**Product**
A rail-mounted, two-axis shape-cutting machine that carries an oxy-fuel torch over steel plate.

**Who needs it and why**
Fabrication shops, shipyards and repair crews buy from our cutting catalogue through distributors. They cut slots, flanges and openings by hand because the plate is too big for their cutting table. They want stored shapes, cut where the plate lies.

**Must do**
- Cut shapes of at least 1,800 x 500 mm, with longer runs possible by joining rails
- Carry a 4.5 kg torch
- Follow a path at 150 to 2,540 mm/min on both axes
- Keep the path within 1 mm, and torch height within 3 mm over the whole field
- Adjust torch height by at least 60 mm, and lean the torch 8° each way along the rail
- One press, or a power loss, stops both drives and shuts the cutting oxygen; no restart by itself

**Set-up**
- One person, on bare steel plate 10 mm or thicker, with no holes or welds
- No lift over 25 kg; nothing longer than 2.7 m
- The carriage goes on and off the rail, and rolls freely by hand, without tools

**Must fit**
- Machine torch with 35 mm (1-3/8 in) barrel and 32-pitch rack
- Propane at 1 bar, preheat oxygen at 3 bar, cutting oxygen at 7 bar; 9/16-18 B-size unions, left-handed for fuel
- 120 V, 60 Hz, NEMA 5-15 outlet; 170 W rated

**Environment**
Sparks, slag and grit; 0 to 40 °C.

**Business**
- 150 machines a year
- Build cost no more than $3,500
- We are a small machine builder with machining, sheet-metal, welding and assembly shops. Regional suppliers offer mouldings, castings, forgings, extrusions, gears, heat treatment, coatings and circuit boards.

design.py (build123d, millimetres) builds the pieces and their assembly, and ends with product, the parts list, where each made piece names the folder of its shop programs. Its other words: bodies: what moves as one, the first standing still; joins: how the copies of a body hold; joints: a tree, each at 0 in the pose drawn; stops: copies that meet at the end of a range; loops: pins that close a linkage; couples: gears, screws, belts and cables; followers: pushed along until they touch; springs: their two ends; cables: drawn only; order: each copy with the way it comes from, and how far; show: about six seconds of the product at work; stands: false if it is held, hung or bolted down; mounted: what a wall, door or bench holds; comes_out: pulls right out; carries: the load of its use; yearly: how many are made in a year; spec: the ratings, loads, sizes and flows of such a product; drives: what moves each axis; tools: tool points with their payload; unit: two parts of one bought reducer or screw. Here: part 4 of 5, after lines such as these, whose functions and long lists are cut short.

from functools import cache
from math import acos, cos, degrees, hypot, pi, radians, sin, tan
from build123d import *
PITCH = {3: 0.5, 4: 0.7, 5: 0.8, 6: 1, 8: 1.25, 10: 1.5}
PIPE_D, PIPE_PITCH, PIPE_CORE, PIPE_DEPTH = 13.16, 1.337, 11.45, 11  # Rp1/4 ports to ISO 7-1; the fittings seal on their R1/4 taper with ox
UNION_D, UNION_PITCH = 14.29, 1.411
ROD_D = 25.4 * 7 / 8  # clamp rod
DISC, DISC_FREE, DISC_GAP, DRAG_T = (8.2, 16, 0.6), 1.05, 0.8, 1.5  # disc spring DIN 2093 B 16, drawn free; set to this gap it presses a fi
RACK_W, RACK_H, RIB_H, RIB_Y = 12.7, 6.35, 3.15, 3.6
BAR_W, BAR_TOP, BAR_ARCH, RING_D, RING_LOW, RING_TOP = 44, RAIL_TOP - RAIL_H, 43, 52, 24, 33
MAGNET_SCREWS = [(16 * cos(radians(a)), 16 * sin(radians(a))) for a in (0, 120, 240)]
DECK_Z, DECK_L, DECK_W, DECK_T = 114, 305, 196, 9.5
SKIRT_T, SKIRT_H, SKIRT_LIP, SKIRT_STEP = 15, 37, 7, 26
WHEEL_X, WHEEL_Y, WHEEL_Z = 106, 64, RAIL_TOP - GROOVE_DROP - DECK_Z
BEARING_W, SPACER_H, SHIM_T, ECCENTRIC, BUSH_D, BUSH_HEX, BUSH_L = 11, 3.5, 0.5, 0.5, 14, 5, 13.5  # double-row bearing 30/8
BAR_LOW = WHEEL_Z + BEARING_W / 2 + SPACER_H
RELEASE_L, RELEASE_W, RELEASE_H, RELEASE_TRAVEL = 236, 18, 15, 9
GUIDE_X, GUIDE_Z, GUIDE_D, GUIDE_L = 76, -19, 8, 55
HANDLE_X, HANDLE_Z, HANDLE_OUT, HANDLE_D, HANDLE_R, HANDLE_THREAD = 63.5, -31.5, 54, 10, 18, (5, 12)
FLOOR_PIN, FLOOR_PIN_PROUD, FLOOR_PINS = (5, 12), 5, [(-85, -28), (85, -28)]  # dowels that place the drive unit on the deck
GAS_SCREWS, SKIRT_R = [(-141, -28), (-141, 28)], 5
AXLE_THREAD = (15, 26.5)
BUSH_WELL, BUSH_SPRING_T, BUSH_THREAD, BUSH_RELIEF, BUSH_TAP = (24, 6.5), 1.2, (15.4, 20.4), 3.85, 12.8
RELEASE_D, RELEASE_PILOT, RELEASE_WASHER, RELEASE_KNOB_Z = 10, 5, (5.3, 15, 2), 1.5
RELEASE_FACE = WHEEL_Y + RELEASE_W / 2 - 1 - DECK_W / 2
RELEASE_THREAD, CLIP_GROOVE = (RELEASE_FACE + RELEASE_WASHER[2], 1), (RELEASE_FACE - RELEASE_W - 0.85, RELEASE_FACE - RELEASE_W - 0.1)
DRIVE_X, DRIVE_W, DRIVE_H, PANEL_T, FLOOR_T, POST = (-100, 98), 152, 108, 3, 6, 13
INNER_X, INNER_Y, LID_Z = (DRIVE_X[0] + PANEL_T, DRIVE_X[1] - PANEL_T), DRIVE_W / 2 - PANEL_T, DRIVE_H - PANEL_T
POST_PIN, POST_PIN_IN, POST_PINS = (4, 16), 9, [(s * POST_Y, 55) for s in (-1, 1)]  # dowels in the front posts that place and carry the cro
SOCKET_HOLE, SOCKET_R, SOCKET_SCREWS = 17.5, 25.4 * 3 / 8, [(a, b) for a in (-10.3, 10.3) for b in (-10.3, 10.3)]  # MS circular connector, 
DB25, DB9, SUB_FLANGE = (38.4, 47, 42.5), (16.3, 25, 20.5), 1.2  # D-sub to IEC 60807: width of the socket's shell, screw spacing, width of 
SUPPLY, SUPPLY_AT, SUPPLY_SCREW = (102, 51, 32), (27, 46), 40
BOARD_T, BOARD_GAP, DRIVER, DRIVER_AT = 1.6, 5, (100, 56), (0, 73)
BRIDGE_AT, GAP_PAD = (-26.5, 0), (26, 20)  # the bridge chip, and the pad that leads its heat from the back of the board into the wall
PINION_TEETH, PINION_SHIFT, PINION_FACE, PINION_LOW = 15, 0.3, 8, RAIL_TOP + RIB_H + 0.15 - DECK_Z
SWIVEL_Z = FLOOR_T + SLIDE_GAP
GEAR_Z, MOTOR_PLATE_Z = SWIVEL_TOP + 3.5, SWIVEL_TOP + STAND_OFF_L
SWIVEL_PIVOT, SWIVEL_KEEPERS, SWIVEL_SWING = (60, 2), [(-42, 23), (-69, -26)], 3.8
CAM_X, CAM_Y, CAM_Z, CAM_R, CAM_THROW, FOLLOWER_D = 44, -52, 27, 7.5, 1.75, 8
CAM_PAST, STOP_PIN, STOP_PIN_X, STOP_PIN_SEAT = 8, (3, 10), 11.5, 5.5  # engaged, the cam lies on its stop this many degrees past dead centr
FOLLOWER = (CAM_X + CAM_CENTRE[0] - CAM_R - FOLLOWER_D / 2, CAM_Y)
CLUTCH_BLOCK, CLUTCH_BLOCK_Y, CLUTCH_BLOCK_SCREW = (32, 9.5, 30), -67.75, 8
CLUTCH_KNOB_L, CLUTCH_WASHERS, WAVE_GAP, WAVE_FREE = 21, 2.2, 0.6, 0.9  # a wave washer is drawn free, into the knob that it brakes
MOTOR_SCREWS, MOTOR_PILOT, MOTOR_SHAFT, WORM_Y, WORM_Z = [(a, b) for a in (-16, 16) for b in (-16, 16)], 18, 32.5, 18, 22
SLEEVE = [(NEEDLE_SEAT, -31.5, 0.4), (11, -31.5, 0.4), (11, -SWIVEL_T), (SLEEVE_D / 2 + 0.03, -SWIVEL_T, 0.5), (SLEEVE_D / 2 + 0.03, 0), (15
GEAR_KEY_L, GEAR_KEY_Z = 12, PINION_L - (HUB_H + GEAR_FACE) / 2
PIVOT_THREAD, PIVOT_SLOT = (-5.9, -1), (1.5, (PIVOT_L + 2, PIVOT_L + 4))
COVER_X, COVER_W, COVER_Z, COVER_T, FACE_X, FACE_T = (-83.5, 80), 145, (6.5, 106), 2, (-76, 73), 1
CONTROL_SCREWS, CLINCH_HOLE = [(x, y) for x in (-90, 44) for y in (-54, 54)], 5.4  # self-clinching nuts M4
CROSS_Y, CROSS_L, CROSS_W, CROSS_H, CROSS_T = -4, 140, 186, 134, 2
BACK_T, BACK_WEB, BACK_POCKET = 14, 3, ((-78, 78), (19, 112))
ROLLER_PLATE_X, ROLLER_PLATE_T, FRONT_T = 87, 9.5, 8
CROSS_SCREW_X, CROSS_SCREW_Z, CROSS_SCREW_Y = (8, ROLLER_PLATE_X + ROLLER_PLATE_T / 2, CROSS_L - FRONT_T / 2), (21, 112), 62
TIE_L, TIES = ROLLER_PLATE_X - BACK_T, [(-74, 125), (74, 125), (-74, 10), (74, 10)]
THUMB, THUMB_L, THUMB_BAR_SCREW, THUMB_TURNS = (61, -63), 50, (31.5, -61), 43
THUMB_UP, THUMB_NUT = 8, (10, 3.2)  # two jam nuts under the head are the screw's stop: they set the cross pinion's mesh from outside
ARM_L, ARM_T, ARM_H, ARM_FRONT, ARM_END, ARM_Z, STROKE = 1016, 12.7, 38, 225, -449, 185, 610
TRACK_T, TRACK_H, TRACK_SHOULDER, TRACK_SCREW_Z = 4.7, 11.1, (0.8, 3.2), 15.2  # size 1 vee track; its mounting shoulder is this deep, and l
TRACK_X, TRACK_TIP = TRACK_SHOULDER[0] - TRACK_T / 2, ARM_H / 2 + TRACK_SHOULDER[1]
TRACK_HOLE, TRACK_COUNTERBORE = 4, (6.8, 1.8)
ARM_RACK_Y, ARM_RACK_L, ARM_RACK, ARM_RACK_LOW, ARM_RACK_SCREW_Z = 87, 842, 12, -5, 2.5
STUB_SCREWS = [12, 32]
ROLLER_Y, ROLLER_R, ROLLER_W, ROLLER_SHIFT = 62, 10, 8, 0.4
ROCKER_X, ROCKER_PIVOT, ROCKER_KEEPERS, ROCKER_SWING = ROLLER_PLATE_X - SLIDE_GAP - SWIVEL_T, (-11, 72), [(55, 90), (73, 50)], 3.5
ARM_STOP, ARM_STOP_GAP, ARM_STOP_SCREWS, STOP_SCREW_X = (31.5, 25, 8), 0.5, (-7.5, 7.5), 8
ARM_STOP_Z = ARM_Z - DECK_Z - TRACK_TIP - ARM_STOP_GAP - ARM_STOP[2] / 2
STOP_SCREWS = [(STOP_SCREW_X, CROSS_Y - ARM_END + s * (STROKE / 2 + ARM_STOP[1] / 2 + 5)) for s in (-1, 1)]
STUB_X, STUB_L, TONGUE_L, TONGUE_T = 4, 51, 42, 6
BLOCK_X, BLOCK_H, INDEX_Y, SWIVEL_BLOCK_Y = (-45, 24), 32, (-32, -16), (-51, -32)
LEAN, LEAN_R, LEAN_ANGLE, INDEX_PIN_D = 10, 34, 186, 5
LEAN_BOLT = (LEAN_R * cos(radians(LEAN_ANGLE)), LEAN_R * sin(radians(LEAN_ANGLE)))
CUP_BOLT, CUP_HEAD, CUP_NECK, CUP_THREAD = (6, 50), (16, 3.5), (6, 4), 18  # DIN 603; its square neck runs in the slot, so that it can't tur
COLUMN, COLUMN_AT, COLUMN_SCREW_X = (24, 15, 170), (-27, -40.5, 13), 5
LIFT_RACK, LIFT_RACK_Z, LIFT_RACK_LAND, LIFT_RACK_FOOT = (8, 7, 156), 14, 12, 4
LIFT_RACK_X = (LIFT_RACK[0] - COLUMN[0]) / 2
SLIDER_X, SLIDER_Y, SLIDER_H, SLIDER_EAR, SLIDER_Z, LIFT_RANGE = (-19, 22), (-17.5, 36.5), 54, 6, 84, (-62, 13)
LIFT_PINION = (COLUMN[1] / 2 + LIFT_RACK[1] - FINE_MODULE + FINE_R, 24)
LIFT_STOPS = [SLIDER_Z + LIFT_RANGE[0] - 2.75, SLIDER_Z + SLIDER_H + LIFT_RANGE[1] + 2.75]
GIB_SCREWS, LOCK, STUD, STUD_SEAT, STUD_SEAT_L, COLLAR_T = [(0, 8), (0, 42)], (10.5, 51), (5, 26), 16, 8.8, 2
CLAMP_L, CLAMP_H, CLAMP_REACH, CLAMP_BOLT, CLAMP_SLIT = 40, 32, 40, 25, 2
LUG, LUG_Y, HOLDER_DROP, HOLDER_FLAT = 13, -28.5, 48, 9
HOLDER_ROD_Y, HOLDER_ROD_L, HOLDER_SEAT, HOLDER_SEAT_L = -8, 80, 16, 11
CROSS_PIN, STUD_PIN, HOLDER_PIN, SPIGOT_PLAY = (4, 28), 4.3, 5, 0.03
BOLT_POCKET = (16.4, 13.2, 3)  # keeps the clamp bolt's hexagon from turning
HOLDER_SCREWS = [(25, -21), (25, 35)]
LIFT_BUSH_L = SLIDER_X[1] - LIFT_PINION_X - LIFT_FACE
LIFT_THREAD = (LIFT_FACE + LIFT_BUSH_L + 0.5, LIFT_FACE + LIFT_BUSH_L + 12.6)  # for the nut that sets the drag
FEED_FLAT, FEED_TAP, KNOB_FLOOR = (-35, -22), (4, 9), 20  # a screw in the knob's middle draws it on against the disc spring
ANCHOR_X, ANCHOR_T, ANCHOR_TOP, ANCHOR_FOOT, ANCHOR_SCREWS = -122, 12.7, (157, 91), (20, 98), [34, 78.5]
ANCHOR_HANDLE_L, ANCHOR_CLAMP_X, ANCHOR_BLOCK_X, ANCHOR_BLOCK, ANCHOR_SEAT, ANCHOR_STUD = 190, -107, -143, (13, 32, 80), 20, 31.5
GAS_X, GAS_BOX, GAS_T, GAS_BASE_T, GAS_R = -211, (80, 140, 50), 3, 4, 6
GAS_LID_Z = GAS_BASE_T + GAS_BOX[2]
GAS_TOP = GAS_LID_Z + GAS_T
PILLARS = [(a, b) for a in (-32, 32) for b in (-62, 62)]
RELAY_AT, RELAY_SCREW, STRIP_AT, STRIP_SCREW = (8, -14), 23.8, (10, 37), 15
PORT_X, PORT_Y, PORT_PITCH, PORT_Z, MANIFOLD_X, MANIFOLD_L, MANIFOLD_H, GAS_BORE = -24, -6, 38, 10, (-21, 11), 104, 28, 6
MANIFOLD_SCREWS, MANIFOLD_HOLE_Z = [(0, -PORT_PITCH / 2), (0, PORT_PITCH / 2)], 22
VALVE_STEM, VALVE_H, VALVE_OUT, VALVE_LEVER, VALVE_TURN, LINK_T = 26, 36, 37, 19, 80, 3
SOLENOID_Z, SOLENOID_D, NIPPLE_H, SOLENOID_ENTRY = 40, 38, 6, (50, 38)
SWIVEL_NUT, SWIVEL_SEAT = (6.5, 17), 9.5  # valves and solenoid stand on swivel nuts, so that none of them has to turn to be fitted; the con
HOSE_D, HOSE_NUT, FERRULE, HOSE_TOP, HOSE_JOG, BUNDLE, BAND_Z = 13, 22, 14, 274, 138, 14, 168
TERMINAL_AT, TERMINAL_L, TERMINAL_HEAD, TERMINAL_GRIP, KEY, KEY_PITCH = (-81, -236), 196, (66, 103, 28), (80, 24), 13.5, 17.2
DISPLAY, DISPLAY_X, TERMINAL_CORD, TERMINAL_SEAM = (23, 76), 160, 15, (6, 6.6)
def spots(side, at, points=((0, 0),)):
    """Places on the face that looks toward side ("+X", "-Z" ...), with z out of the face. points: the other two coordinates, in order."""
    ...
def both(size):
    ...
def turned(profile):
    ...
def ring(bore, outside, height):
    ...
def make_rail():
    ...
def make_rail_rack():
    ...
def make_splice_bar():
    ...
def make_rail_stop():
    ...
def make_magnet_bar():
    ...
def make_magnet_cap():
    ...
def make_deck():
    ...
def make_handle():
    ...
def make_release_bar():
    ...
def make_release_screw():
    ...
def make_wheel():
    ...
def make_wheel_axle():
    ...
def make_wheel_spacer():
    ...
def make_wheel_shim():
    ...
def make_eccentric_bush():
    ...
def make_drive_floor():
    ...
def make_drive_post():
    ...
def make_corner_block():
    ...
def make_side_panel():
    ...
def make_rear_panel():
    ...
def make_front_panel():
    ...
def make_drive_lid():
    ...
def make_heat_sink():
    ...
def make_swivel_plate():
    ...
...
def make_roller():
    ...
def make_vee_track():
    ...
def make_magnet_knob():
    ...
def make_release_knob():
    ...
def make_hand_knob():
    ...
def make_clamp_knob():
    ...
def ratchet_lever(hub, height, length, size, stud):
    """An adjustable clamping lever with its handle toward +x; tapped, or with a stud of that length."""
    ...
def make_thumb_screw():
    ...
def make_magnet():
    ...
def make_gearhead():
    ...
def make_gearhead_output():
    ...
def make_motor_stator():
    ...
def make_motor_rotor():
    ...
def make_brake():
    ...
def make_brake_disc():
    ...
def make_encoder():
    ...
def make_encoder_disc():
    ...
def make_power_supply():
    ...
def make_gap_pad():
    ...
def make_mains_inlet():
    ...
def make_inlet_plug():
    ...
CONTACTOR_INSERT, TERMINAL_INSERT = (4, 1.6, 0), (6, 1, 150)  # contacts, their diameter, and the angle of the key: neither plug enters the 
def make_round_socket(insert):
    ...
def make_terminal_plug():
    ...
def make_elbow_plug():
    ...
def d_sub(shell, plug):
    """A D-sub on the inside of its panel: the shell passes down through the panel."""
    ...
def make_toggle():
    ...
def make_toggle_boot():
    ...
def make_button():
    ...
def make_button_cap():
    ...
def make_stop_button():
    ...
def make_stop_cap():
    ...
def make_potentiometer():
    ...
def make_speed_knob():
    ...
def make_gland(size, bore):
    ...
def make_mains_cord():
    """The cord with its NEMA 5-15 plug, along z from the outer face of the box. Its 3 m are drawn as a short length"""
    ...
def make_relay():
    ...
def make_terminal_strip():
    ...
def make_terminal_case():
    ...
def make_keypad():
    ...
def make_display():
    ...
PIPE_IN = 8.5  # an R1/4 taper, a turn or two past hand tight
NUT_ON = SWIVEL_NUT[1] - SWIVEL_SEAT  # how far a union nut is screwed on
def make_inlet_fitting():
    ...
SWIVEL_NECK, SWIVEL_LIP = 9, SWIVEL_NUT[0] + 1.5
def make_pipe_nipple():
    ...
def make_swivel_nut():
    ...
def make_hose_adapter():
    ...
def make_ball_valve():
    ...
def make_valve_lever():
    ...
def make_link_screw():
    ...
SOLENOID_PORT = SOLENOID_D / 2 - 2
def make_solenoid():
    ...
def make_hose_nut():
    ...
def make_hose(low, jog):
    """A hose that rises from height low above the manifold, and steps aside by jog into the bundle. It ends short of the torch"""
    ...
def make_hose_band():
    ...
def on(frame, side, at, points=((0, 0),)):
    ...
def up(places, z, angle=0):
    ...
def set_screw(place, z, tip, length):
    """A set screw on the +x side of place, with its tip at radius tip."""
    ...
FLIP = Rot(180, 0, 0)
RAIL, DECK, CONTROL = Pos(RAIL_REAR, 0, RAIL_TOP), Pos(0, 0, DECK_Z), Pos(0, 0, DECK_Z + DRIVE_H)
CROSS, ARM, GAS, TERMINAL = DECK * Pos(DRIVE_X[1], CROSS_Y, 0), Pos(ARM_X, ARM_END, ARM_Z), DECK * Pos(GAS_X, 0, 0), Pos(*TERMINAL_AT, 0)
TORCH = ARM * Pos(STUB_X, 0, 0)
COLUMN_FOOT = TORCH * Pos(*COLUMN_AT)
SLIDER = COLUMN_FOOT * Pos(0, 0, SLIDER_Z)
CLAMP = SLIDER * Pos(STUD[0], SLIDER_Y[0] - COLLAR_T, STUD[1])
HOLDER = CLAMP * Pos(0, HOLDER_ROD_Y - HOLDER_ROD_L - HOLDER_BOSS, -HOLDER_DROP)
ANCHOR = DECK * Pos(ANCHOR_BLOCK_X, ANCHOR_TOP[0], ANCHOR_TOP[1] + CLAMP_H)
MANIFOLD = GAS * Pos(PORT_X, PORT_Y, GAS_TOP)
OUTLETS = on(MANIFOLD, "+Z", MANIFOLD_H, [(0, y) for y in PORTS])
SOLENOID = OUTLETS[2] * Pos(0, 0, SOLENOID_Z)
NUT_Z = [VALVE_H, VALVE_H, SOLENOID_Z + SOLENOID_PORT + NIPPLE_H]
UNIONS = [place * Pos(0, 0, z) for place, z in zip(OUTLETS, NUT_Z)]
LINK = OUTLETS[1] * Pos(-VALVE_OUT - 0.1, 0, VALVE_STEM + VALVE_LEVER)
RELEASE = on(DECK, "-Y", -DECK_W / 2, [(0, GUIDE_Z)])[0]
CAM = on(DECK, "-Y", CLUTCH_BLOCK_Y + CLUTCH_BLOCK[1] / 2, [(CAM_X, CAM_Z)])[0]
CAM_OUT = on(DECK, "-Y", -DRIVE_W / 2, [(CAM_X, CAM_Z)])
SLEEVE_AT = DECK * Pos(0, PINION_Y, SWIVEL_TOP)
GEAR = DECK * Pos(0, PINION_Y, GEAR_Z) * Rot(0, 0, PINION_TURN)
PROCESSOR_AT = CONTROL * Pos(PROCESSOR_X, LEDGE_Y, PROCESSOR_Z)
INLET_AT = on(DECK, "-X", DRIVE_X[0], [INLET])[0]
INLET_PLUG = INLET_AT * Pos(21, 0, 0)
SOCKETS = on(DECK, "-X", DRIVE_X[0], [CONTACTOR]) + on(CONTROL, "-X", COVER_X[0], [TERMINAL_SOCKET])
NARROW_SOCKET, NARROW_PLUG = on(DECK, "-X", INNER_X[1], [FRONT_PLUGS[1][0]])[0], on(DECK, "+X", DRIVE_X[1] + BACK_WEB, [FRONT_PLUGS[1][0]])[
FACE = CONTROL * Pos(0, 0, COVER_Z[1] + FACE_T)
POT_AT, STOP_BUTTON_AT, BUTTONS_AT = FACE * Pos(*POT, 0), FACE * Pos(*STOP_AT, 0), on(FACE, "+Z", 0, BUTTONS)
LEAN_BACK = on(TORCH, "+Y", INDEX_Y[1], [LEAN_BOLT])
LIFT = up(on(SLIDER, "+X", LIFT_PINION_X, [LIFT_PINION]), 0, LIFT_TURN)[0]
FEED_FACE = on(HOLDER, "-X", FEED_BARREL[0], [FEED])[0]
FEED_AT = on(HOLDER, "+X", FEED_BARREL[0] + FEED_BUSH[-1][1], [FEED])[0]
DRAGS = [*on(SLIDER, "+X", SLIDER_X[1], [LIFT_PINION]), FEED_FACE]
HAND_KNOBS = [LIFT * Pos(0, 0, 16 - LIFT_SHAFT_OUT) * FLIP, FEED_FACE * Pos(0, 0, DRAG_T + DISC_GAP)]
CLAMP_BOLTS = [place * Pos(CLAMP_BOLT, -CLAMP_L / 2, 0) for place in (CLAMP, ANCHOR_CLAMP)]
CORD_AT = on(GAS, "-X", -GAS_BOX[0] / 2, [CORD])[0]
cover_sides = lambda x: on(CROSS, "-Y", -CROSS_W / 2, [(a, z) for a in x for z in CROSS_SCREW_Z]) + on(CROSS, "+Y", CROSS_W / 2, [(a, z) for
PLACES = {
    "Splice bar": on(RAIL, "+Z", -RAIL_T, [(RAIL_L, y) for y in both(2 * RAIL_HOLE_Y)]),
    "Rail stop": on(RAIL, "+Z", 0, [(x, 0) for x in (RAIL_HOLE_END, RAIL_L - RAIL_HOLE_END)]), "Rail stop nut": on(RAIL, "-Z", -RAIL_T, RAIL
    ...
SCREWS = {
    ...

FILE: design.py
    "Arm stop screw": ("ISO10642 M4x20", on(CROSS, "-X", ROLLER_PLATE_X, [(y, ARM_STOP_Z) for y in ARM_STOP_SCREWS])),
    "Bottom screw": ("ISO7380 M4x8", on(CROSS, "-Z", 0, LID_TO_PLATE)),
    "Cross cover screw": ("ISO7380 M4x8", cover_sides(CROSS_SCREW_X[:2]) + on(CROSS, "+Z", CROSS_H, [*LID_TO_PLATE, THUMB_BAR_SCREW])),
    "Front plate screw": ("ISO7380 M3x8", cover_sides(CROSS_SCREW_X[2:])),
    "Track screw": ("ISO7380 M3x8 with thread lock", on(ARM, "-X", TRACK_X - TRACK_T / 2 + TRACK_COUNTERBORE[1], TRACK_SCREWS)),
    "Arm rack screw": ("ISO10642 M4x20", on(ARM, "+X", ARM_T, ARM_RACK_SCREWS)),
    "End stop screw": ("ISO4762 M6x12", on(ARM, "-Z", -ARM_H / 2, STOP_SCREWS)),
    "Stub screw": ("ISO7380 M5x16", on(ARM, "-X", -TONGUE_T, [(y, 0) for y in STUB_SCREWS])),
    "Column screw": ("ISO4762 M5x30", on(TORCH, "-Z", 10 - BLOCK_H / 2, [(COLUMN_AT[0] + COLUMN_SCREW_X, COLUMN_AT[1])])),
    "Column rack screw": ("ISO7380 M3x8", on(COLUMN_FOOT, "+Y", COLUMN[1] / 2 + LIFT_RACK_FOOT, [(LIFT_RACK_X, LIFT_RACK_Z + z) for z in LIFT_RACK_SCREWS])),
    "Height stop screw": ("ISO4762 M3x6", on(COLUMN_FOOT, "+X", COLUMN[0] / 2, [(0, z) for z in LIFT_STOPS])),
    "Gib screw": ("ISO4026 M8x8", on(SLIDER, "-X", -COLUMN[0] / 2 - 8.03, GIB_SCREWS)),
    "Knob set screw": ("ISO4026 M4x10", [q for place in HAND_KNOBS for q in set_screw(place, 5, 3.5, 10)]),
    "Drag screw": ("ISO4762 M4x12", up(HAND_KNOBS[1:], KNOB_FLOOR)),
    "Clamp bolt": ("ISO4017 M8x80", [place * Pos(0, 0, BOLT_POCKET[2] - CLAMP_H / 2) * FLIP for place in CLAMP_BOLTS]),
    "Neck screw": ("ISO4762 M6x25", on(CLAMP, "-Z", -HOLDER_DROP - ROD_D / 2 + 5.1, [(0, LUG_Y)])),
    "Holder screw": ("ISO4762 M4x14", on(HOLDER, "+Y", 7, HOLDER_SCREWS)),
    "Anchor foot screw": ("ISO4762 M5x20", on(DECK, "-Z", -DECK_T, [(ANCHOR_X + ANCHOR_T / 2, y) for y in ANCHOR_SCREWS])),
    "Anchor handle screw": ("ISO10642 M8x30", on(DECK, "-X", ANCHOR_X, [ANCHOR_TOP])),
    "Anchor stud": ("ISO4017 M6x70", on(ANCHOR, "+X", ANCHOR_BLOCK[0], ANCHOR_STUDS)),
    "Gas base screw": ("ISO4762 M6x12", on(DECK, "+Z", GAS_BASE_T, GAS_SCREWS)),
    "Pillar screw": ("ISO7380 M4x10", on(GAS, "-Z", 0, PILLARS) + on(GAS, "+Z", GAS_TOP, PILLARS)),
    "Relay screw": ("ISO7380 M4x8", on(GAS, "+Z", GAS_BASE_T + 4, RELAY_SCREWS)),
    "Strip screw": ("ISO7380 M3x8", on(GAS, "+Z", GAS_BASE_T + 4, STRIP_SCREWS)),
    "Manifold screw": ("ISO4762 M5x14", on(MANIFOLD, "-Z", -GAS_T, MANIFOLD_SCREWS)),
}
PLACES |= {name: places for name, (_, places) in SCREWS.items()}


def copies(name, piece=None):
    return [place * (make_screw(SCREWS[name][0]) if piece is None else piece) for place in PLACES[name]]


if __name__ == "__main__":
    assembly = Compound(children=[
        RAIL * make_rail(),  # Rail-1
        RAIL * Pos(0, 0, RIB_H) * make_rail_rack(),  # Rail rack-1
        *copies("Splice bar", make_splice_bar()),  # Splice bar
        *copies("Rail stop", make_rail_stop()),  # Rail stop
        *copies("Rail stop nut", make_nut(8, 13, 6.8)),  # Rail stop nut
        *copies("Magnet bar", make_magnet_bar()),  # Magnet bar
        *copies("Magnet", make_magnet()),  # Magnet
        *copies("Magnet cap", make_magnet_cap()),  # Magnet cap
        *copies("Magnet knob", make_magnet_knob()),  # Magnet knob
        DECK * make_deck(),  # Deck-1
        DECK * Pos(0, -DECK_W / 2, HANDLE_Z) * make_handle(),  # Handle-1
        DECK * Pos(0, -WHEEL_Y, BAR_LOW) * make_release_bar(),  # Release bar-1
        *copies("Guide pin", make_dowel(GUIDE_D, GUIDE_L)),  # Guide pin
        RELEASE * make_release_screw(),  # Release screw-1
        RELEASE * Pos(0, 0, RELEASE_FACE) * ring(*RELEASE_WASHER),  # Release washer-1
        RELEASE * Pos(0, 0, CLIP_GROOVE[0]) * Rot(0, 0, 90) * make_clip(4, 9, 0.7, 3.4),  # Release clip-1
        RELEASE * Pos(0, 0, RELEASE_KNOB_Z) * make_release_knob(),  # Release knob-1
        *copies("Wheel", make_wheel()),  # Wheel
        *copies("Wheel bearing inner", ring(8, 12.5, BEARING_W)),  # Wheel bearing inner
        *copies("Wheel bearing outer", turned([(6.3, 0), (11, 0, 0.4), (11, BEARING_W, 0.4), (6.3, BEARING_W)])),  # Wheel bearing outer
        *copies("Wheel circlip", make_clip(19, 23, 1, 4)),  # Wheel circlip
        *copies("Wheel axle", make_wheel_axle()),  # Wheel axle
        *copies("Wheel spacer", make_wheel_spacer()),  # Wheel spacer
        *copies("Wheel shim", make_wheel_shim()),  # Wheel shim
        *copies("Eccentric bush", make_eccentric_bush()),  # Eccentric bush
        *copies("Bush spring", ring(10.2, 20, BUSH_SPRING_T)),  # Bush spring
        *copies("Bush nut", make_nut(10, 16, 5)),  # Bush nut
        *copies("Floor pin", make_dowel(*FLOOR_PIN)),  # Floor pin
        *copies("Post pin", make_dowel(*POST_PIN)),  # Post pin
        DECK * make_drive_floor(),  # Drive floor-1
        *copies("Drive post", make_drive_post()),  # Drive post
        *copies("Corner block", make_corner_block()),  # Corner block
        DECK * Pos(0, -DRIVE_W / 2, 0) * make_side_panel(),  # Side panel-1
        DECK * Pos(DRIVE_X[0], 0, 0) * make_rear_panel(),  # Rear panel-1
        DECK * Pos(INNER_X[1], 0, 0) * make_front_panel(),  # Front panel-1
        DECK * Pos(0, 0, LID_Z) * make_drive_lid(),  # Drive lid-1
        DECK * Pos(0, INNER_Y, 0) * make_heat_sink(),  # Heat sink-1
        DECK * Pos(0, 0, SWIVEL_Z) * make_swivel_plate(),  # Swivel plate-1
        DECK * Pos(0, 0, MOTOR_PLATE_Z) * make_motor_plate(),  # Motor plate-1
        *copies("Stand-off", make_stand_off()),  # Stand-off
        SLEEVE_AT * make_pinion_sleeve(),  # Pinion sleeve-1
        SLEEVE_AT * Pos(0, 0, SLEEVE[0][1]) * ring(12.02, 16, 10),  # Needle bearing-1
        GEAR * Pos(0, 0, -5) * ring(10, 12.9, 5),  # Top bearing inner-1
        GEAR * Pos(0, 0, -5) * make_flanged_ring(),  # Top bearing outer-1
        GEAR * Pos(0, 0, PINION_LOW - GEAR_Z) * make_drive_pinion(),  # Drive pinion-1
        GEAR * Pos(0, 0, PINION_LOW + GEAR_KEY_Z - GEAR_Z) * make_gear_key(),  # Gear key-1
        GEAR * make_spur_gear(),  # Spur gear-1
        *copies("Motor pinion", make_motor_pinion()),  # Motor pinion
        *copies("Gearhead", make_gearhead()),  # Gearhead
        *copies("Gearhead output", make_gearhead_output()),  # Gearhead output
        *copies("Motor stator", make_motor_stator()),  # Motor stator
        *copies("Motor rotor", make_motor_rotor()),  # Motor rotor
        *copies("Brake", make_brake()),  # Brake
        *copies("Brake disc", make_brake_disc()),  # Brake disc
        *copies("Encoder", make_encoder()),  # Encoder
        *copies("Encoder disc", make_encoder_disc()),  # Encoder disc
        *copies("Pivot screw", make_pivot_screw()),  # Pivot screw
        *copies("Slide washer", make_slide_washer()),  # Slide washer
        *copies("Spring block", make_spring_block()),  # Spring block
        *copies("Clutch spring", make_clutch_spring()),  # Clutch spring
        DECK * Pos(*FOLLOWER, SWIVEL_Z + 0.5) * make_dowel(FOLLOWER_D, 30),  # Cam follower-1
        CAM * make_clutch_cam(),  # Clutch cam-1
        DECK * Pos(CAM_X, CLUTCH_BLOCK_Y, FLOOR_T) * make_clutch_block(),  # Clutch block-1
        *copies("Clutch stop pin", make_dowel(*STOP_PIN)),  # Clutch stop pin
        CAM_OUT[0] * ring(8.4, 16, 1.6),  # Friction washer-1
        CAM_OUT[0] * Pos(0, 0, CLUTCH_WASHERS - WAVE_GAP) * ring(8.4, 16, WAVE_FREE),  # Wave washer-1
        CAM_OUT[0] * Pos(0, 0, CLUTCH_WASHERS) * make_clutch_knob(),  # Clutch knob-1
        DECK * Pos(*SUPPLY_AT, FLOOR_T) * make_power_supply(),  # Power supply-1
        *copies("Driver board", make_driver_board()),  # Driver board
        *copies("Gap pad", make_gap_pad()),  # Gap pad
        *copies("Board spacer", ring(3.2, 6, BOARD_GAP)),  # Board spacer
        *copies("Board washer", ring(3.2, 7, 0.5)),  # Board washer
        INLET_AT * make_mains_inlet(),  # Mains inlet-1
        INLET_PLUG * make_inlet_plug(),  # Inlet plug-1
        *copies("Earth washer", ring(4.3, 8, 0.5)),  # Earth washer
        *copies("Earth nut", make_nut(4, 7, 3.2)),  # Earth nut
        SOCKETS[0] * make_round_socket(CONTACTOR_INSERT),  # Round socket-1
        SOCKETS[1] * make_round_socket(TERMINAL_INSERT),  # Terminal socket-1
        SOCKETS[0] * make_elbow_plug(),  # Contactor plug-1
        SOCKETS[1] * make_terminal_plug(),  # Terminal plug-1
        *copies("Signal socket", d_sub(DB25, False)),  # Signal socket
        *copies("Signal plug", d_sub(DB25, True)),  # Signal plug
        NARROW_SOCKET * d_sub(DB9, False),  # Power socket-1
        NARROW_PLUG * d_sub(DB9, True),  # Power plug-1
        *copies("Lid nut", turned([(2, -0.9), (CLINCH_HOLE / 2, -0.9), (CLINCH_HOLE / 2, 0), (3.95, 0), (3.95, 2), (2, 2)])),  # Lid nut
        *copies("Socket nut", make_nut(3, 5.5, 2.4)),  # Socket nut
        CONTROL * make_control_channel(),  # Control channel-1
        CONTROL * make_control_cover(),  # Control cover-1
        FACE * Pos(0, 0, -FACE_T) * make_face_plate(),  # Face plate-1
        *copies("Control post", make_control_post()),  # Control post
        *copies("Board ledge", make_board_ledge()),  # Board ledge
        PROCESSOR_AT * make_processor_board(),  # Processor board-1
        *copies("Jog toggle", make_toggle()),  # Jog toggle
        *copies("Toggle boot", make_toggle_boot()),  # Toggle boot
        *copies("Push button", make_button()),  # Push button
        *copies("Button nut", make_nut(12, 14, 2)),  # Button nut
        BUTTONS_AT[0] * make_button_cap(),  # Start cap-1
        STOP_BUTTON_AT * make_stop_button(),  # Stop button-1
        STOP_BUTTON_AT * make_stop_cap(),  # Stop cap-1
        STOP_BUTTON_AT * Pos(0, 0, -COVER_T - FACE_T) * FLIP * make_nut(16, 19, 3),  # Stop button nut-1
        BUTTONS_AT[1] * make_button_cap(),  # Reset cap-1
        POT_AT * make_potentiometer(),  # Speed potentiometer-1
        POT_AT * make_nut(10, 13, 2),  # Potentiometer nut-1
        POT_AT * make_speed_knob(),  # Speed knob-1
        CROSS * make_back_plate(),  # Back plate-1
        CROSS * Pos(ROLLER_PLATE_X, 0, 0) * make_roller_plate(),  # Roller plate-1
        CROSS * Pos(CROSS_L - FRONT_T, 0, 0) * make_front_plate(),  # Front plate-1
        CROSS * make_bottom_cover(),  # Bottom cover-1
        CROSS * make_cross_cover(),  # Cross cover-1
        *copies("Tie bar", make_tie_bar()),  # Tie bar
        CROSS * Pos(BACK_T, *TIES[0]) * make_thumb_bar(),  # Thumb bar-1
        CROSS * Pos(*THUMB, CROSS_H + THUMB_UP) * make_thumb_screw(),  # Thumb screw-1
        *copies("Thumb nut", make_nut(6, *THUMB_NUT)),  # Thumb nut
        CROSS * Pos(ROCKER_X, 0, 0) * make_rocker_plate(),  # Rocker plate-1
        *copies("Roller bush", make_roller_bush()),  # Roller bush
        *copies("Roller eccentric", make_roller_eccentric()),  # Roller eccentric
        *copies("Roller", make_roller()),  # Roller
        *copies("Roller hub", ring(8, 12, ROLLER_W)),  # Roller hub
        *copies("Roller washer", ring(5.3, 10, 1)),  # Roller washer
        CROSS * Pos(ROLLER_PLATE_X + ROLLER_PLATE_T, 0, ARM_STOP_Z) * make_arm_stop(),  # Arm stop-1
        ARM * make_arm(),  # Arm-1
        *copies("Vee track", make_vee_track()),  # Vee track
        ARM * Pos(0, ARM_RACK_Y, ARM_RACK_LOW) * make_arm_rack(),  # Arm rack-1
        TORCH * make_arm_stub(),  # Arm stub-1
        TORCH * Pos(0, INDEX_Y[0], 0) * make_index_block(),  # Index block-1
        TORCH * Pos(0, sum(INDEX_Y) / 2, -BLOCK_H / 2) * make_spring_pin(INDEX_PIN_D, BLOCK_H),  # Index pin-1
        TORCH * Pos(0, SWIVEL_BLOCK_Y[0], 0) * make_swivel_block(),  # Swivel block-1
        LEAN_BACK[0] * Rot(0, 0, -LEAN_ANGLE) * make_lean_bolt(),  # Lean bolt-1
        on(TORCH, "-Y", SWIVEL_BLOCK_Y[0], [LEAN_BOLT])[0] * Rot(0, 0, -88) * ratchet_lever(15, 26, 62, 6, 0),  # Lean lever-1
        COLUMN_FOOT * make_column(),  # Column-1
        COLUMN_FOOT * Pos(LIFT_RACK_X, COLUMN[1] / 2, LIFT_RACK_Z) * make_column_rack(),  # Column rack-1
        SLIDER * make_slider(),  # Slider-1
        LIFT * make_lift_pinion(),  # Lift pinion-1
        on(SLIDER, "+X", SLIDER_X[1] - LIFT_BUSH_L, [LIFT_PINION])[0] * make_lift_bush(),  # Lift bush-1
        *copies("Drag washer", ring(8.4, 16, DRAG_T)),  # Drag washer
        *copies("Drag spring", make_disc_spring()),  # Drag spring
        DRAGS[0] * Pos(0, 0, DRAG_T + DISC[2] + DISC_GAP) * make_lock_nut(),  # Drag nut-1
        *copies("Hand knob", make_hand_knob()),  # Hand knob
        on(SLIDER, "-X", SLIDER_X[0] - 1.5, [LOCK])[0] * Rot(0, 0, 12) * ratchet_lever(12, 17, 50, 5, 8.5),  # Lock lever-1
        on(SLIDER, "-Y", SLIDER_Y[0], [STUD])[0] * make_slider_stud(),  # Slider stud-1
        *copies("Cross pin", make_spring_pin(*CROSS_PIN)),  # Cross pin
        CLAMP * make_holder_clamp(),  # Holder clamp-1
        *copies("Split clamp", make_split_clamp()),  # Split clamp
        *copies("Clamp knob", make_clamp_knob()),  # Clamp knob
        CLAMP * Pos(0, HOLDER_ROD_Y, -HOLDER_DROP) * make_holder_rod(),  # Holder rod-1
        HOLDER * make_torch_holder(),  # Torch holder-1
        FEED_AT * make_feed_pinion(),  # Feed pinion-1
        FEED_FACE * FLIP * make_feed_bush(),  # Feed bush-1
        DECK * Pos(ANCHOR_X, 0, 0) * make_anchor_arm(),  # Anchor arm-1
        on(DECK, "+X", ANCHOR_X + ANCHOR_T, [ANCHOR_TOP])[0] * make_anchor_handle(),  # Anchor handle-1
        on(ANCHOR, "+X", 0)[0] * make_anchor_rod(),  # Anchor rod-1
        ANCHOR * make_anchor_block(),  # Anchor block-1
        ANCHOR * make_vee_plate(),  # Vee plate-1
        *copies("Wing nut", make_wing_nut()),  # Wing nut
        GAS * make_gas_base(),  # Gas base-1
        GAS * Pos(0, 0, GAS_BASE_T) * make_gas_box(),  # Gas box-1
        GAS * Pos(0, 0, GAS_LID_Z) * make_gas_lid(),  # Gas lid-1
        *copies("Gas pillar", make_gas_pillar()),  # Gas pillar
        GAS * Pos(*RELAY_AT, GAS_BASE_T) * make_relay(),  # Solenoid relay-1
        GAS * Pos(*STRIP_AT, GAS_BASE_T) * make_terminal_strip(),  # Terminal strip-1
        *copies("Lid gland", make_gland(12, 6)),  # Lid gland
        *copies("Lid gland nut", make_nut(12, 15, 2.8)),  # Lid gland nut
        CORD_AT * make_gland(16, 7.8),  # Cord gland-1
        SOLENOID * Pos(SOLENOID_ENTRY[0], 0, SOLENOID_ENTRY[1]) * make_gland(16, 6),  # Solenoid gland-1
        CORD_AT * Pos(0, 0, -GAS_T) * FLIP * make_nut(16, 19, 2.8),  # Cord gland nut-1
        CORD_AT * make_mains_cord(),  # Mains cord-1
        MANIFOLD * make_manifold(),  # Manifold-1
        *copies("Inlet fitting", make_inlet_fitting()),  # Inlet fitting
        *copies("Ball valve", make_ball_valve()),  # Ball valve
        *copies("Valve lever", make_valve_lever()),  # Valve lever
        LINK * make_valve_link(),  # Valve link-1
        *copies("Link screw", make_link_screw()),  # Link screw
        *copies("Pipe nipple", make_pipe_nipple()),  # Pipe nipple
        *copies("Swivel nut", make_swivel_nut()),  # Swivel nut
        SOLENOID * make_solenoid(),  # Oxygen solenoid-1
        *copies("Hose adapter", make_hose_adapter()),  # Hose adapter
        *copies("Hose nut", make_hose_nut()),  # Hose nut
        *copies("Hose ferrule", ring(HOSE_D, HOSE_D + 1.6, FERRULE)),  # Hose ferrule
        UNIONS[0] * Pos(0, 0, HOSE_NUT) * make_hose(NUT_Z[0] + HOSE_NUT, BUNDLE - PORT_PITCH),  # Fuel hose-1
        UNIONS[1] * Pos(0, 0, HOSE_NUT) * make_hose(NUT_Z[1] + HOSE_NUT, 0),  # Preheat hose-1
        UNIONS[2] * Pos(0, 0, HOSE_NUT) * make_hose(NUT_Z[2] + HOSE_NUT, PORT_PITCH - BUNDLE),  # Cutting hose-1
        OUTLETS[1] * Pos(0, 0, BAND_Z) * make_hose_band(),  # Hose band-1
        TERMINAL * make_terminal_case(),  # Terminal case-1
        TERMINAL * Pos(0, 0, TERMINAL_GRIP[1]) * make_keypad(),  # Terminal keypad-1
        TERMINAL * Pos(DISPLAY_X, 0, TERMINAL_HEAD[2]) * make_display(),  # Terminal display-1
        *copies("Rack screw"),  # Rack screw
        *copies("Rail bolt"),  # Rail bolt
        *copies("Splice bolt"),  # Splice bolt
        *copies("Magnet screw"),  # Magnet screw
        *copies("Handle screw"),  # Handle screw
        *copies("Release set screw"),  # Release set screw
        *copies("Eccentric lock screw"),  # Eccentric lock screw
        *copies("Floor screw"),  # Floor screw
        *copies("Post screw"),  # Post screw
        *copies("Supply screw"),  # Supply screw
        *copies("Clutch block screw"),  # Clutch block screw
        *copies("Spring block screw"),  # Spring block screw
        *copies("Swivel screw"),  # Swivel screw
        *copies("Motor plate screw"),  # Motor plate screw
        *copies("Travel motor screw"),  # Travel motor screw
        *copies("Cross motor screw"),  # Cross motor screw
        *copies("Gear set screw"),  # Gear set screw
        *copies("Pinion set screw"),  # Pinion set screw
        *copies("Clutch set screw"),  # Clutch set screw
        *copies("Board screw"),  # Board screw
        *copies("Sink screw"),  # Sink screw
        *copies("Side screw"),  # Side screw
        *copies("Corner screw"),  # Corner screw
        *copies("Rear screw"),  # Rear screw
        *copies("Inlet screw"),  # Inlet screw
        *copies("Socket screw"),  # Socket screw
        *copies("Terminal socket screw"),  # Terminal socket screw
        *copies("Earth stud"),  # Earth stud
        *copies("Plug screw"),  # Plug screw
        *copies("Lid screw"),  # Lid screw
        *copies("Control screw"),  # Control screw
        *copies("Guard screw"),  # Guard screw
        *copies("Control cover screw"),  # Control cover screw
        *copies("Face screw"),  # Face screw
        *copies("Speed knob screw"),  # Speed knob screw
        *copies("Processor screw"),  # Processor screw
        *copies("Back tie screw"),  # Back tie screw
        *copies("Front tie screw"),  # Front tie screw
        *copies("Mount screw"),  # Mount screw
        *copies("Roller screw"),  # Roller screw
        *copies("Arm stop screw"),  # Arm stop screw
        *copies("Bottom screw"),  # Bottom screw
        *copies("Cross cover screw"),  # Cross cover screw
        *copies("Front plate screw"),  # Front plate screw
        *copies("Track screw"),  # Track screw
        *copies("Arm rack screw"),  # Arm rack screw
        *copies("End stop screw"),  # End stop screw
        *copies("Stub screw"),  # Stub screw
        *copies("Column screw"),  # Column screw
        *copies("Column rack screw"),  # Column rack screw
        *copies("Height stop screw"),  # Height stop screw
        *copies("Gib screw"),  # Gib screw
        *copies("Knob set screw"),  # Knob set screw
        *copies("Drag screw"),  # Drag screw
        *copies("Clamp bolt"),  # Clamp bolt
        *copies("Neck screw"),  # Neck screw
        *copies("Holder screw"),  # Holder screw
        *copies("Anchor foot screw"),  # Anchor foot screw
        *copies("Anchor handle screw"),  # Anchor handle screw
        *copies("Anchor stud"),  # Anchor stud
        *copies("Gas base screw"),  # Gas base screw
        *copies("Pillar screw"),  # Pillar screw
        *copies("Relay screw"),  # Relay screw
        *copies("Strip screw"),  # Strip screw
        *copies("Manifold screw"),  # Manifold screw
    ])


# ---- The product
def every(*names):
    return [f"{name}-{k + 1}" for name in names for k in range(len(PLACES.get(name, [0])))]


def some(name, *numbers):
    return [f"{name}-{k}" for k in numbers]


def point(place, x=0, y=0, z=0):
    return [round(v, 3) for v in (place * Pos(x, y, z)).position]


def way(place, sign=1):
    return [round(sign * v, 4) + 0 for v in place.z_axis.direction]


def put(what, source=None, travel=40):
    """A step of assembly; source is "+X", "-Z" ... or a direction."""
    step = {"put": [c for w in ([what] if isinstance(what, str) else what) for c in ([w] if w[0] == "@" or w[-1].isdigit() else every(w))]}
    return step | {"from": way(spots(source, 0)[0]) if isinstance(source, str) else source, "travel": travel} if source else step


def fit(name, *numbers, travel=None, sign=1):
    """The steps for copies that come in along their own axes, as screws do."""
    steps = {}
    for k in numbers or range(1, len(PLACES[name]) + 1):
        steps.setdefault(tuple(way(PLACES[name][k - 1], sign)), []).append(f"{name}-{k}")
    return [put(names, list(source), travel or (screw_sizes(SCREWS[name][0])[2] + 2 if name in SCREWS else 20)) for source, names in steps.items()]


def group(name, source, travel, *steps):
    return [{"group": name, "steps": list(steps)}, put("@" + name, source, travel)]


def members(steps):
    return [c for step in steps for c in (members(step["steps"]) if "group" in step else step["put"]) if c[0] != "@"]


def thread(male, d, pitch, start, end):
    ends = [[0, 0, v] if isinstance(v, (int, float)) else list(v) for v in (start, end)]
    return {"male": male, "d": d, "pitch": pitch, "from": ends[0], "to": ends[1]}

def made(name, material, finish, **more):
    return {name: {"folder": name.lower().replace(" ", "_").replace("-", "_"), "material": material, "finish": finish, **more}}


def bought(name, what, finish=None, material=None, grams=None, **more):
    return {name: {"bought": what, **{key: v for key, v in (("finish", finish), ("material", material), ("grams", grams)) if v}, **more}}


def hinge(name, parent, place, **more):
    return {"name": name, "type": "hinge", "on": parent, "moves": name, "at": point(place), "axis": way(place), **more}


def slide(name, parent, body, place, axis, span, **more):
    return {"name": name, "type": "slide", "on": parent, "moves": body, "at": point(place), "axis": axis, "range": list(span), **more}


AL, AL_SHEET, AL_PROFILE, STEEL, FREE_STEEL, C45, BRONZE = "aluminium 6061-T6", "aluminium 5052-H32", "aluminium 6063-T6", "mild steel S235", "free-cutting steel 11SMnPb30", "steel C45", "phosphor bronze"
BLACK, DYED, BRIGHT, ZINC, OXIDE, PLASTIC = "#333335 paint", "#333335 anodised", "aluminium", "zinc steel", "blackened steel", "#2b2b2d plastic"
GEARMOTOR = "DC motor 24 V 46 W 4400 rpm with 50:1 worm gearbox and keyed 8 mm shaft, spring-applied brake 0.35 N m, 100-line encoder"
HOSES, HAND_TERMINAL = "three-hose set 1/4 in with B-size unions, left-handed for fuel", "hand-held RS-232 terminal 5 V, 24 keys"
STOP_BUTTON = "latching emergency stop button 16 mm with red 40 mm mushroom head, turned to release, closed contact 24 V"
BUTTON, BALL_VALVE, ROLLER = "sealed push button 12 mm 24 V, changeover contact", "mini ball valve, 9/16-18 male at both ends, left-handed for fuel, oxygen clean", "vee guide roller 8 x 24 x 8, sealed ball bearing"
SWIVEL, WHEEL_BEARING = "swivel adapter R1/4 to 9/16-18 nut, left-handed for fuel, oxygen clean", "double-row angular contact ball bearing 30/8-2RS, 8 x 22 x 11"
KNOB_SCREW = lambda hub: [thread(False, 4, PITCH[4], (4, 0, 5), (hub / 2, 0, 5))]
MOTOR_PARTS = ("Gearhead", "Gearhead output", "Motor stator", "Motor rotor", "Brake", "Brake disc", "Encoder", "Encoder disc")

PIECES = {
    **made("Rail", AL_PROFILE, BRIGHT), **made("Rail rack", C45, "steel"), **made("Splice bar", STEEL, ZINC), **made("Rail stop", AL, BRIGHT),
    **made("Magnet bar", "aluminium A356", BRIGHT), **made("Magnet cap", "stainless steel 304", "stainless steel"),
    **made("Deck", AL_PROFILE, BLACK, threads=[thread(False, RELEASE_D, PITCH[RELEASE_D], *((0, y - DECK_W / 2, GUIDE_Z) for y in (0, SKIRT_T)))]), **made("Handle", STEEL, BLACK),
    **made("Release bar", AL, BRIGHT, threads=[thread(False, 8, PITCH[8], (x, 0, 0), (x, 0, RELEASE_H)) for x in both(2 * WHEEL_X)]),
    **made("Release screw", FREE_STEEL, ZINC, threads=[thread(True, RELEASE_D, PITCH[RELEASE_D], *RELEASE_THREAD)]),
    **made("Wheel", "bearing steel 100Cr6", "steel"), **made("Wheel axle", C45, OXIDE, threads=[thread(True, 8, PITCH[8], *AXLE_THREAD)]),
    **made("Wheel spacer", FREE_STEEL, OXIDE), **made("Wheel shim", "stainless steel 304", "stainless steel"),
    **made("Eccentric bush", FREE_STEEL, ZINC, threads=[thread(False, 8, PITCH[8], (-ECCENTRIC, 0, -BUSH_HEX), (-ECCENTRIC, 0, BUSH_TAP - BUSH_HEX)), thread(True, 10, PITCH[10], *BUSH_THREAD)]),
    **made("Drive floor", AL, BLACK, threads=[thread(False, 5, PITCH[5], (*q, 0), (*q, FLOOR_T)) for q in (SWIVEL_PIVOT, *SWIVEL_KEEPERS)]),
    **made("Drive post", AL, BRIGHT), **made("Corner block", AL, BRIGHT),
    **made("Side panel", AL_SHEET, BLACK), **made("Rear panel", AL_SHEET, BLACK), **made("Front panel", AL_SHEET, BLACK), **made("Drive lid", AL_SHEET, BLACK),
    **made("Heat sink", AL_PROFILE, DYED), **made("Swivel plate", AL, BRIGHT), **made("Motor plate", AL, BRIGHT), **made("Stand-off", AL, BRIGHT),
    **made("Pinion sleeve", FREE_STEEL, OXIDE), **made("Drive pinion", "case-hardening steel 16MnCr5", OXIDE), **made("Spur gear", C45, OXIDE), **made("Motor pinion", C45, OXIDE),
    **made("Pivot screw", C45, OXIDE, threads=[thread(True, 5, PITCH[5], *PIVOT_THREAD)]), **made("Slide washer", "acetal (POM)", "white plastic"),
    **made("Clutch cam", C45, OXIDE), **made("Clutch block", BRONZE, "bronze"), **made("Clutch knob", FREE_STEEL, OXIDE),
    **made("Spring block", AL, BRIGHT), **made("Clutch spring", "spring steel", "steel"),
    **made("Driver board", "FR4", "green plastic"), **made("Processor board", "FR4", "green plastic"),
    **made("Control channel", AL_SHEET, BLACK), **made("Control cover", AL_SHEET, BLACK), **made("Face plate", AL_SHEET, "#dcb400 paint"),
    **made("Control post", AL, BRIGHT), **made("Board ledge", AL, BRIGHT),
    **made("Back plate", AL, BLACK), **made("Front plate", AL, BLACK), **made("Bottom cover", AL_SHEET, BLACK), **made("Cross cover", AL_SHEET, BLACK),
    **made("Roller plate", AL, DYED, threads=[thread(False, 5, PITCH[5], (0, *q), (ROLLER_PLATE_T, *q)) for q in (ROCKER_PIVOT, *ROCKER_KEEPERS)]),
    **made("Tie bar", AL, BRIGHT), **made("Thumb bar", AL, BRIGHT), **made("Rocker plate", AL, BRIGHT),
    **made("Roller bush", FREE_STEEL, OXIDE), **made("Roller eccentric", FREE_STEEL, OXIDE), **made("Arm stop", STEEL, ZINC),
    **made("Arm", AL, DYED), **made("Arm rack", C45, ZINC), **made("Arm stub", "alloy steel 42CrMo4", ZINC),
    **made("Index block", AL, DYED), **made("Swivel block", AL, DYED), **made("Column", AL, BRIGHT), **made("Column rack", C45, ZINC),
    **made("Slider", AL, DYED), **made("Lift pinion", C45, ZINC, threads=[thread(True, 8, PITCH[8], *LIFT_THREAD)]), **made("Lift bush", BRONZE, "bronze"), **made("Slider stud", FREE_STEEL, ZINC),
    **made("Split clamp", AL, BRIGHT), **made("Holder clamp", AL, BRIGHT), **made("Holder rod", AL, BRIGHT), **made("Torch holder", "aluminium A356", BRIGHT),
    **made("Feed pinion", C45, ZINC), **made("Feed bush", BRONZE, "bronze"),
    **made("Anchor arm", AL, BLACK), **made("Anchor handle", AL, BRIGHT), **made("Anchor rod", AL, BRIGHT), **made("Anchor block", AL, BRIGHT), **made("Vee plate", AL_SHEET, BRIGHT),
    **made("Gas base", AL_SHEET, BLACK), **made("Gas box", AL_PROFILE, BLACK), **made("Gas lid", AL_SHEET, BLACK), **made("Gas pillar", AL, BRIGHT),
    **made("Manifold", "brass C360", "nickel"), **made("Valve link", AL_SHEET, BRIGHT),
    **{name: {"bought": size, "finish": ZINC} for name, (size, _) in SCREWS.items()},
    **bought("Gib screw", "self-locking set screw M8 x 8 with nylon patch and brass tip", OXIDE, "steel", 2, threads=[thread(True, 8, PITCH[8], 0, -8)]),
    **bought("Guide pin", f"ISO2338 {GUIDE_D}x{GUIDE_L}"), **bought("Cam follower", f"ISO2338 {FOLLOWER_D}x30"),
    **bought("Clutch stop pin", "ISO2338 {}x{}".format(*STOP_PIN)), **bought("Floor pin", "ISO2338 {}x{}".format(*FLOOR_PIN)), **bought("Post pin", "ISO2338 {}x{}".format(*POST_PIN)),
    **bought("Index pin", f"coiled spring pin ISO 8750 {INDEX_PIN_D} x {BLOCK_H}", OXIDE, "spring steel", 3), **bought("Cross pin", "coiled spring pin ISO 8750 {} x {}".format(*CROSS_PIN), OXIDE, "spring steel", 1.7),
    **bought("Bush nut", "ISO4035 M10"), **bought("Thumb nut", "ISO4035 M6"), **bought("Drag nut", "ISO7040 M8"),
    **bought("Bush spring", "disc washer DIN 2093 A 20, drawn up to 1500 N", OXIDE, "spring steel", 2), **bought("Drag washer", f"fibre friction washer 8.4 x 16 x {DRAG_T}", "#7a2e22 plastic", "phenolic laminate", 0.3),
    **bought("Drag spring", "disc spring DIN 2093 B 16, 8.2 x 16 x 0.6, 1280 N/mm", OXIDE, "spring steel", 0.7, flexible=True),
    **bought("Gap pad", "self-adhesive thermal pad {} x {} x {}, 3 W/m K".format(*GAP_PAD, BOARD_GAP + 0.5), "grey rubber", "silicone", 8),
    **bought("Lid nut", "CLINCH M4"), **bought("Socket nut", "ISO4032 M3"), **bought("Rail stop nut", "ISO4032 M8"), **bought("Board washer", "ISO7089 M3"),
    **bought("Release washer", "hardened washer DIN 7349 5.3 x 15 x 2", ZINC, "steel", 2.4), **bought("Roller washer", "ISO7089 M5"), **bought("Release clip", "DIN6799 4"),
    **bought("Friction washer", "NYLON M8"), **bought("Earth nut", "ISO4032 M4"), **bought("Wing nut", "DIN315 M6"),
    **bought("Wave washer", "wave spring washer 8.4 x 16 x 0.2, 50 N/mm", OXIDE, "spring steel", 0.3, flexible=True), **bought("Earth washer", "toothed lock washer DIN 6797 A4.3", ZINC, "spring steel", 0.1),
    **bought("Wheel bearing inner", WHEEL_BEARING, "steel", "steel", 6), **bought("Wheel bearing outer", WHEEL_BEARING, "steel", "steel", 14),
    **bought("Wheel circlip", "internal circlip DIN 472 22 x 1", OXIDE, "spring steel", 1, flexible=True),
    **bought("Gear key", f"parallel key DIN 6885 A 3 x 3 x {GEAR_KEY_L}", "steel", "steel", 0.8),
    **bought("Needle bearing", "drawn-cup needle bearing HK1210", "steel", "steel", 5),
    **bought("Top bearing inner", "flanged ball bearing F6800-2RS", "steel", "steel", 2), **bought("Top bearing outer", "flanged ball bearing F6800-2RS", "steel", "steel", 4),
    **bought("Roller", ROLLER, "steel", "steel", 17), **bought("Roller hub", ROLLER, "steel", "steel", 4),
    **bought("Vee track", "hardened vee guide track 11.1 x 4.7 x 1016 with mounting shoulder, drilled", "stainless steel", "steel", 315),
    **bought("Magnet", "switchable rare-earth magnet 40 mm, 57 kg", "steel", "steel", 230, threads=[thread(True, 6, PITCH[6], 39, 49), *(thread(False, 3, PITCH[3], (*q, RING_LOW), (*q, RING_LOW - 10)) for q in MAGNET_SCREWS)]),
    **bought("Magnet knob", "six-lobe knob 37 mm, M6", PLASTIC, "PA6", 12, threads=[thread(False, 6, PITCH[6], 0, 12)]),
    **bought("Release knob", "aluminium star knob 46 mm, bore 8", BRIGHT, "aluminium", 25, threads=KNOB_SCREW(16)),
    **bought("Hand knob", "five-lobe knob 57 mm, bore 8", PLASTIC, "PA6", 30, threads=KNOB_SCREW(26)),
    **bought("Clamp knob", "four-lobe knob 54 mm, M8", PLASTIC, "PA6", 28, threads=[thread(False, 8, PITCH[8], 0, 20)]),
    **bought("Lean bolt", "cup square bolt DIN 603 M{} x {}, 8.8".format(*CUP_BOLT), ZINC, "steel", 14, threads=[thread(True, CUP_BOLT[0], PITCH[CUP_BOLT[0]], CUP_THREAD - CUP_BOLT[1], -CUP_BOLT[1])]),
    **bought("Lean lever", "adjustable clamping lever 63 mm, M6 female", BLACK, "zinc", 50, threads=[thread(False, 6, PITCH[6], 0, 16)]),
    **bought("Lock lever", "adjustable clamping lever 50 mm, M5 stud with brass tip", BLACK, "zinc", 30, threads=[thread(True, 5, PITCH[5], 0, -8.5)]),
    **bought("Thumb screw", f"knurled thumb screw M6 x {THUMB_L}", OXIDE, "steel", 16, threads=[thread(True, 6, PITCH[6], 0, -THUMB_L)]),
    **bought("Gearhead", GEARMOTOR, BRIGHT, "aluminium", 250, threads=[thread(False, 4, PITCH[4], (*q, 0), (*q, 13)) for q in MOTOR_SCREWS]),
    **bought("Gearhead output", GEARMOTOR, "steel", "steel", 65), **bought("Motor stator", GEARMOTOR, ZINC, "steel", 320), **bought("Motor rotor", GEARMOTOR, "copper", "steel", 180),
    **bought("Brake", GEARMOTOR, OXIDE, "steel", 140), **bought("Brake disc", GEARMOTOR, "steel", "steel", 12),
    **bought("Encoder", GEARMOTOR, PLASTIC, "PA6", 12), **bought("Encoder disc", GEARMOTOR, "steel", "steel", 3),
    **bought("Power supply", "enclosed power supply 120 V AC to 24 V DC 8.4 A 200 W, 4 x 2 in", BRIGHT, "aluminium", 260, threads=[thread(False, 3, PITCH[3], (a, 0, 0), (a, 0, 6)) for a in both(2 * SUPPLY_SCREW)]),
    **bought("Board spacer", f"nylon spacer 3.2 x 6 x {BOARD_GAP}", "white plastic", "PA6", 0.2),
    **bought("Mains inlet", "IEC C14 mains inlet 250 V with two-pole switch, fuse 3.15 A and filter", PLASTIC, "PA6", 70),
    **bought("Inlet plug", "latching IEC C13 plug 250 V 10 A", PLASTIC, "PVC", 30),
    **bought("Round socket", "circular flange socket, shell 12, 4 pins", "#3c4034 paint", "aluminium", 18, threads=[thread(True, 2 * SOCKET_R, 1.27, 4, 14)]),
    **bought("Terminal socket", "circular flange socket, shell 12, 6 pins, key position X", "#3c4034 paint", "aluminium", 18, threads=[thread(True, 2 * SOCKET_R, 1.27, 4, 14)]),
    **bought("Contactor plug", "circular elbow plug with cable clamp, shell 12, 4 pins", BLACK, "aluminium", 50, threads=[thread(False, 2 * SOCKET_R, 1.27, 5, 14)]),
    **bought("Terminal plug", "circular plug with cable clamp, shell 12, 6 pins, key position X", BLACK, "aluminium", 40, threads=[thread(False, 2 * SOCKET_R, 1.27, 5, 14)]),
    **bought("Signal socket", "D-sub socket, 25 pins, 5 A", ZINC, "steel", 12), **bought("Signal plug", "D-sub plug, 25 pins, 5 A", ZINC, "steel", 11),
    **bought("Power socket", "D-sub socket, 9 pins, 5 A", ZINC, "steel", 6), **bought("Power plug", "D-sub plug, 9 pins, 5 A", ZINC, "steel", 6),
    **bought("Jog toggle", "toggle switch (on)-off-(on) 12 mm 24 V", PLASTIC, "PA6", 22, threads=[thread(True, 12, 0.75, -3, 5)]),
    **bought("Toggle boot", "sealing boot with nut M12 x 0.75", "#3a3a3c plastic", "silicone", 4, threads=[thread(False, 12, 0.75, 0, 5)]),
    **bought("Push button", BUTTON, PLASTIC, "PA6", 5, threads=[thread(True, 12, 0.75, 0, -11)]),
    **bought("Start cap", BUTTON, "#3f8f4f plastic", "PA6", 0.5), **bought("Stop cap", STOP_BUTTON, "#b01212 plastic", "PA6", 8), **bought("Stop button", STOP_BUTTON, PLASTIC, "PA6", 20, threads=[thread(True, 16, 1, 0, -14)]),
    **bought("Stop button nut", "panel nut M16 x 1", ZINC, "steel", 3, threads=[thread(False, 16, 1, 0, 3)]), **bought("Reset cap", BUTTON, PLASTIC, "PA6", 0.5),
    **bought("Button nut", "panel nut M12 x 0.75", ZINC, "steel", 1, threads=[thread(False, 12, 0.75, 0, 2)]),
    **bought("Speed potentiometer", "potentiometer 10k 24 mm", ZINC, "steel", 20, threads=[thread(True, 10, 0.75, -3, 5)]),
    **bought("Potentiometer nut", "panel nut M10 x 0.75", ZINC, "steel", 1, threads=[thread(False, 10, 0.75, 0, 2)]),
    **bought("Speed knob", "skirted knob 36 mm, bore 6", PLASTIC, "ABS", 12, threads=[thread(False, 3, PITCH[3], (3, 0, 11), (11, 0, 11))]),
    **bought("Solenoid relay", "two-pole power relay module 120 V 10 A, with an isolated low-voltage input for a dry contact", PLASTIC, "PA6", 80), **bought("Terminal strip", "terminal block 250 V, 3 poles, with fuse 4 A", "grey plastic", "PA6", 18),
    **bought("Lid gland", "cable gland M12 for 3 to 6.5 mm", PLASTIC, "PA6", 4, threads=[thread(True, 12, 1.5, 0, -8)]),
    **bought("Cord gland", "cable gland M16 for 5 to 8 mm", BRIGHT, "aluminium", 16, threads=[thread(True, 16, 1.5, 0, -8)]),
    **bought("Solenoid gland", "cable gland M16 for 4 to 7 mm", BRIGHT, "aluminium", 17, threads=[thread(True, 16, 1.5, 0, -8)]),
    **bought("Lid gland nut", "locknut M12 x 1.5", ZINC, "brass", 2, threads=[thread(False, 12, 1.5, 0, 2.8)]),
    **bought("Cord gland nut", "locknut M16 x 1.5", ZINC, "brass", 3, threads=[thread(False, 16, 1.5, 0, 2.8)]),
    **bought("Mains cord", "three-core mains cord with NEMA 5-15 plug, 120 V", PLASTIC, "rubber", 45),
    **bought("Inlet fitting", "hose inlet R1/4 with B-size union and tail, left-handed for fuel", "brass", "brass", 55, threads=[thread(True, PIPE_D, PIPE_PITCH, 3, -PIPE_IN)]),
    **bought("Ball valve", BALL_VALVE, "brass", "brass", 85, threads=[thread(True, UNION_D, UNION_PITCH, SWIVEL_NUT[1] + 0.5, SWIVEL_SEAT), thread(True, UNION_D, UNION_PITCH, VALVE_H - 1.5, VALVE_H + NUT_ON)]),
    **bought("Valve lever", BALL_VALVE, ZINC, "steel", 25, threads=[thread(False, 3, PITCH[3], *((x - VALVE_OUT, 0, VALVE_STEM + VALVE_LEVER) for x in (0, 3)))]),
    **bought("Link screw", "shoulder screw M3, shoulder 4 x 3.3", ZINC, "steel", 1, threads=[thread(True, 3, PITCH[3], 0, -3)]),
    **bought("Pipe nipple", SWIVEL, "brass", "brass", 19, threads=[thread(True, PIPE_D, PIPE_PITCH, 1, -PIPE_IN)]),
    **bought("Swivel nut", SWIVEL, "brass", "brass", 11, threads=[thread(False, UNION_D, UNION_PITCH, SWIVEL_NUT[1], SWIVEL_LIP)]),
    **bought("Hose adapter", "adapter R1/4 to 9/16-18", "brass", "brass", 26, threads=[thread(True, PIPE_D, PIPE_PITCH, 0, -PIPE_IN), thread(True, UNION_D, UNION_PITCH, NIPPLE_H - 1, NIPPLE_H + NUT_ON)]),
    **bought("Oxygen solenoid", "solenoid valve Rp1/4, normally closed, 120 V 10 W, oxygen clean", BLACK, "brass", 450,
             threads=[thread(False, 16, 1.5, *((SOLENOID_ENTRY[0], 0, SOLENOID_ENTRY[1] - z) for z in (0, 12))), *(thread(False, PIPE_D, PIPE_PITCH, s * SOLENOID_PORT, s * (SOLENOID_PORT - PIPE_DEPTH)) for s in (-1, 1))]),
    **bought("Hose nut", HOSES, "brass", "brass", 28, threads=[thread(False, UNION_D, UNION_PITCH, 0, NUT_ON)]), **bought("Hose ferrule", HOSES, ZINC, "steel", 4),
    **bought("Fuel hose", HOSES, "#a00c0c rubber", "rubber", 32), **bought("Preheat hose", HOSES, "#3f8f50 rubber", "rubber", 30), **bought("Cutting hose", HOSES, "#3f8f50 rubber", "rubber", 28),
    **bought("Hose band", HOSES, BRIGHT, "aluminium", 4),
    **bought("Terminal case", HAND_TERMINAL, "#333335 plastic", "ABS", 240), **bought("Terminal keypad", HAND_TERMINAL, "#c8a81e plastic", "silicone", 20), **bought("Terminal display", HAND_TERMINAL, "grey plastic", "glass", 15),
}

RAIL_STEPS = [
    put("Rail"), put("Rail rack", "+Z"), *fit("Rack screw"), put("Splice bar", "+X", 50), put("Rail stop-2", "+Z"), *fit("Splice bolt", 3, 4),
    put("Magnet bar", "-Z"), *fit("Rail bolt"), put("Magnet", "-Z"), put("Magnet cap", "+Z"), *fit("Magnet screw"), *fit("Magnet knob"),
]
REAR_STOP_STEPS = [put("Rail stop-1", "+Z"), *fit("Splice bolt", 1, 2), *fit("Rail stop nut")]  # once the carriage is on the rail
CARRIAGE_STEPS = group(
    "carriage", "-X", 650, put("Deck"), put("Release bar", "-Z"), *fit("Guide pin", travel=60),
    put("Release washer", "-Z"), put("Release screw", "-Y", 50), put("Release clip", "-Z"), put("Release knob", "-Y"), *fit("Release set screw"),
    put("Handle", "-Y"), *fit("Handle screw"), *fit("Floor pin"),
    put("Wheel shim", "-Z"), put("Eccentric bush", "-Z"), *fit("Bush spring"), *fit("Bush nut"), *fit("Eccentric lock screw"), put("Anchor arm", "+Z"), *fit("Anchor foot screw"), put("Wheel spacer", "-Z"),
    *(step for k in range(1, 5) for step in group(f"wheel {k}", "-Z", 30, put(f"Wheel-{k}"), put([f"Wheel bearing inner-{k}", f"Wheel bearing outer-{k}"], "+Z", 15), put(f"Wheel circlip-{k}", "+Z", 15))),
    put("Wheel axle", "-Z"))
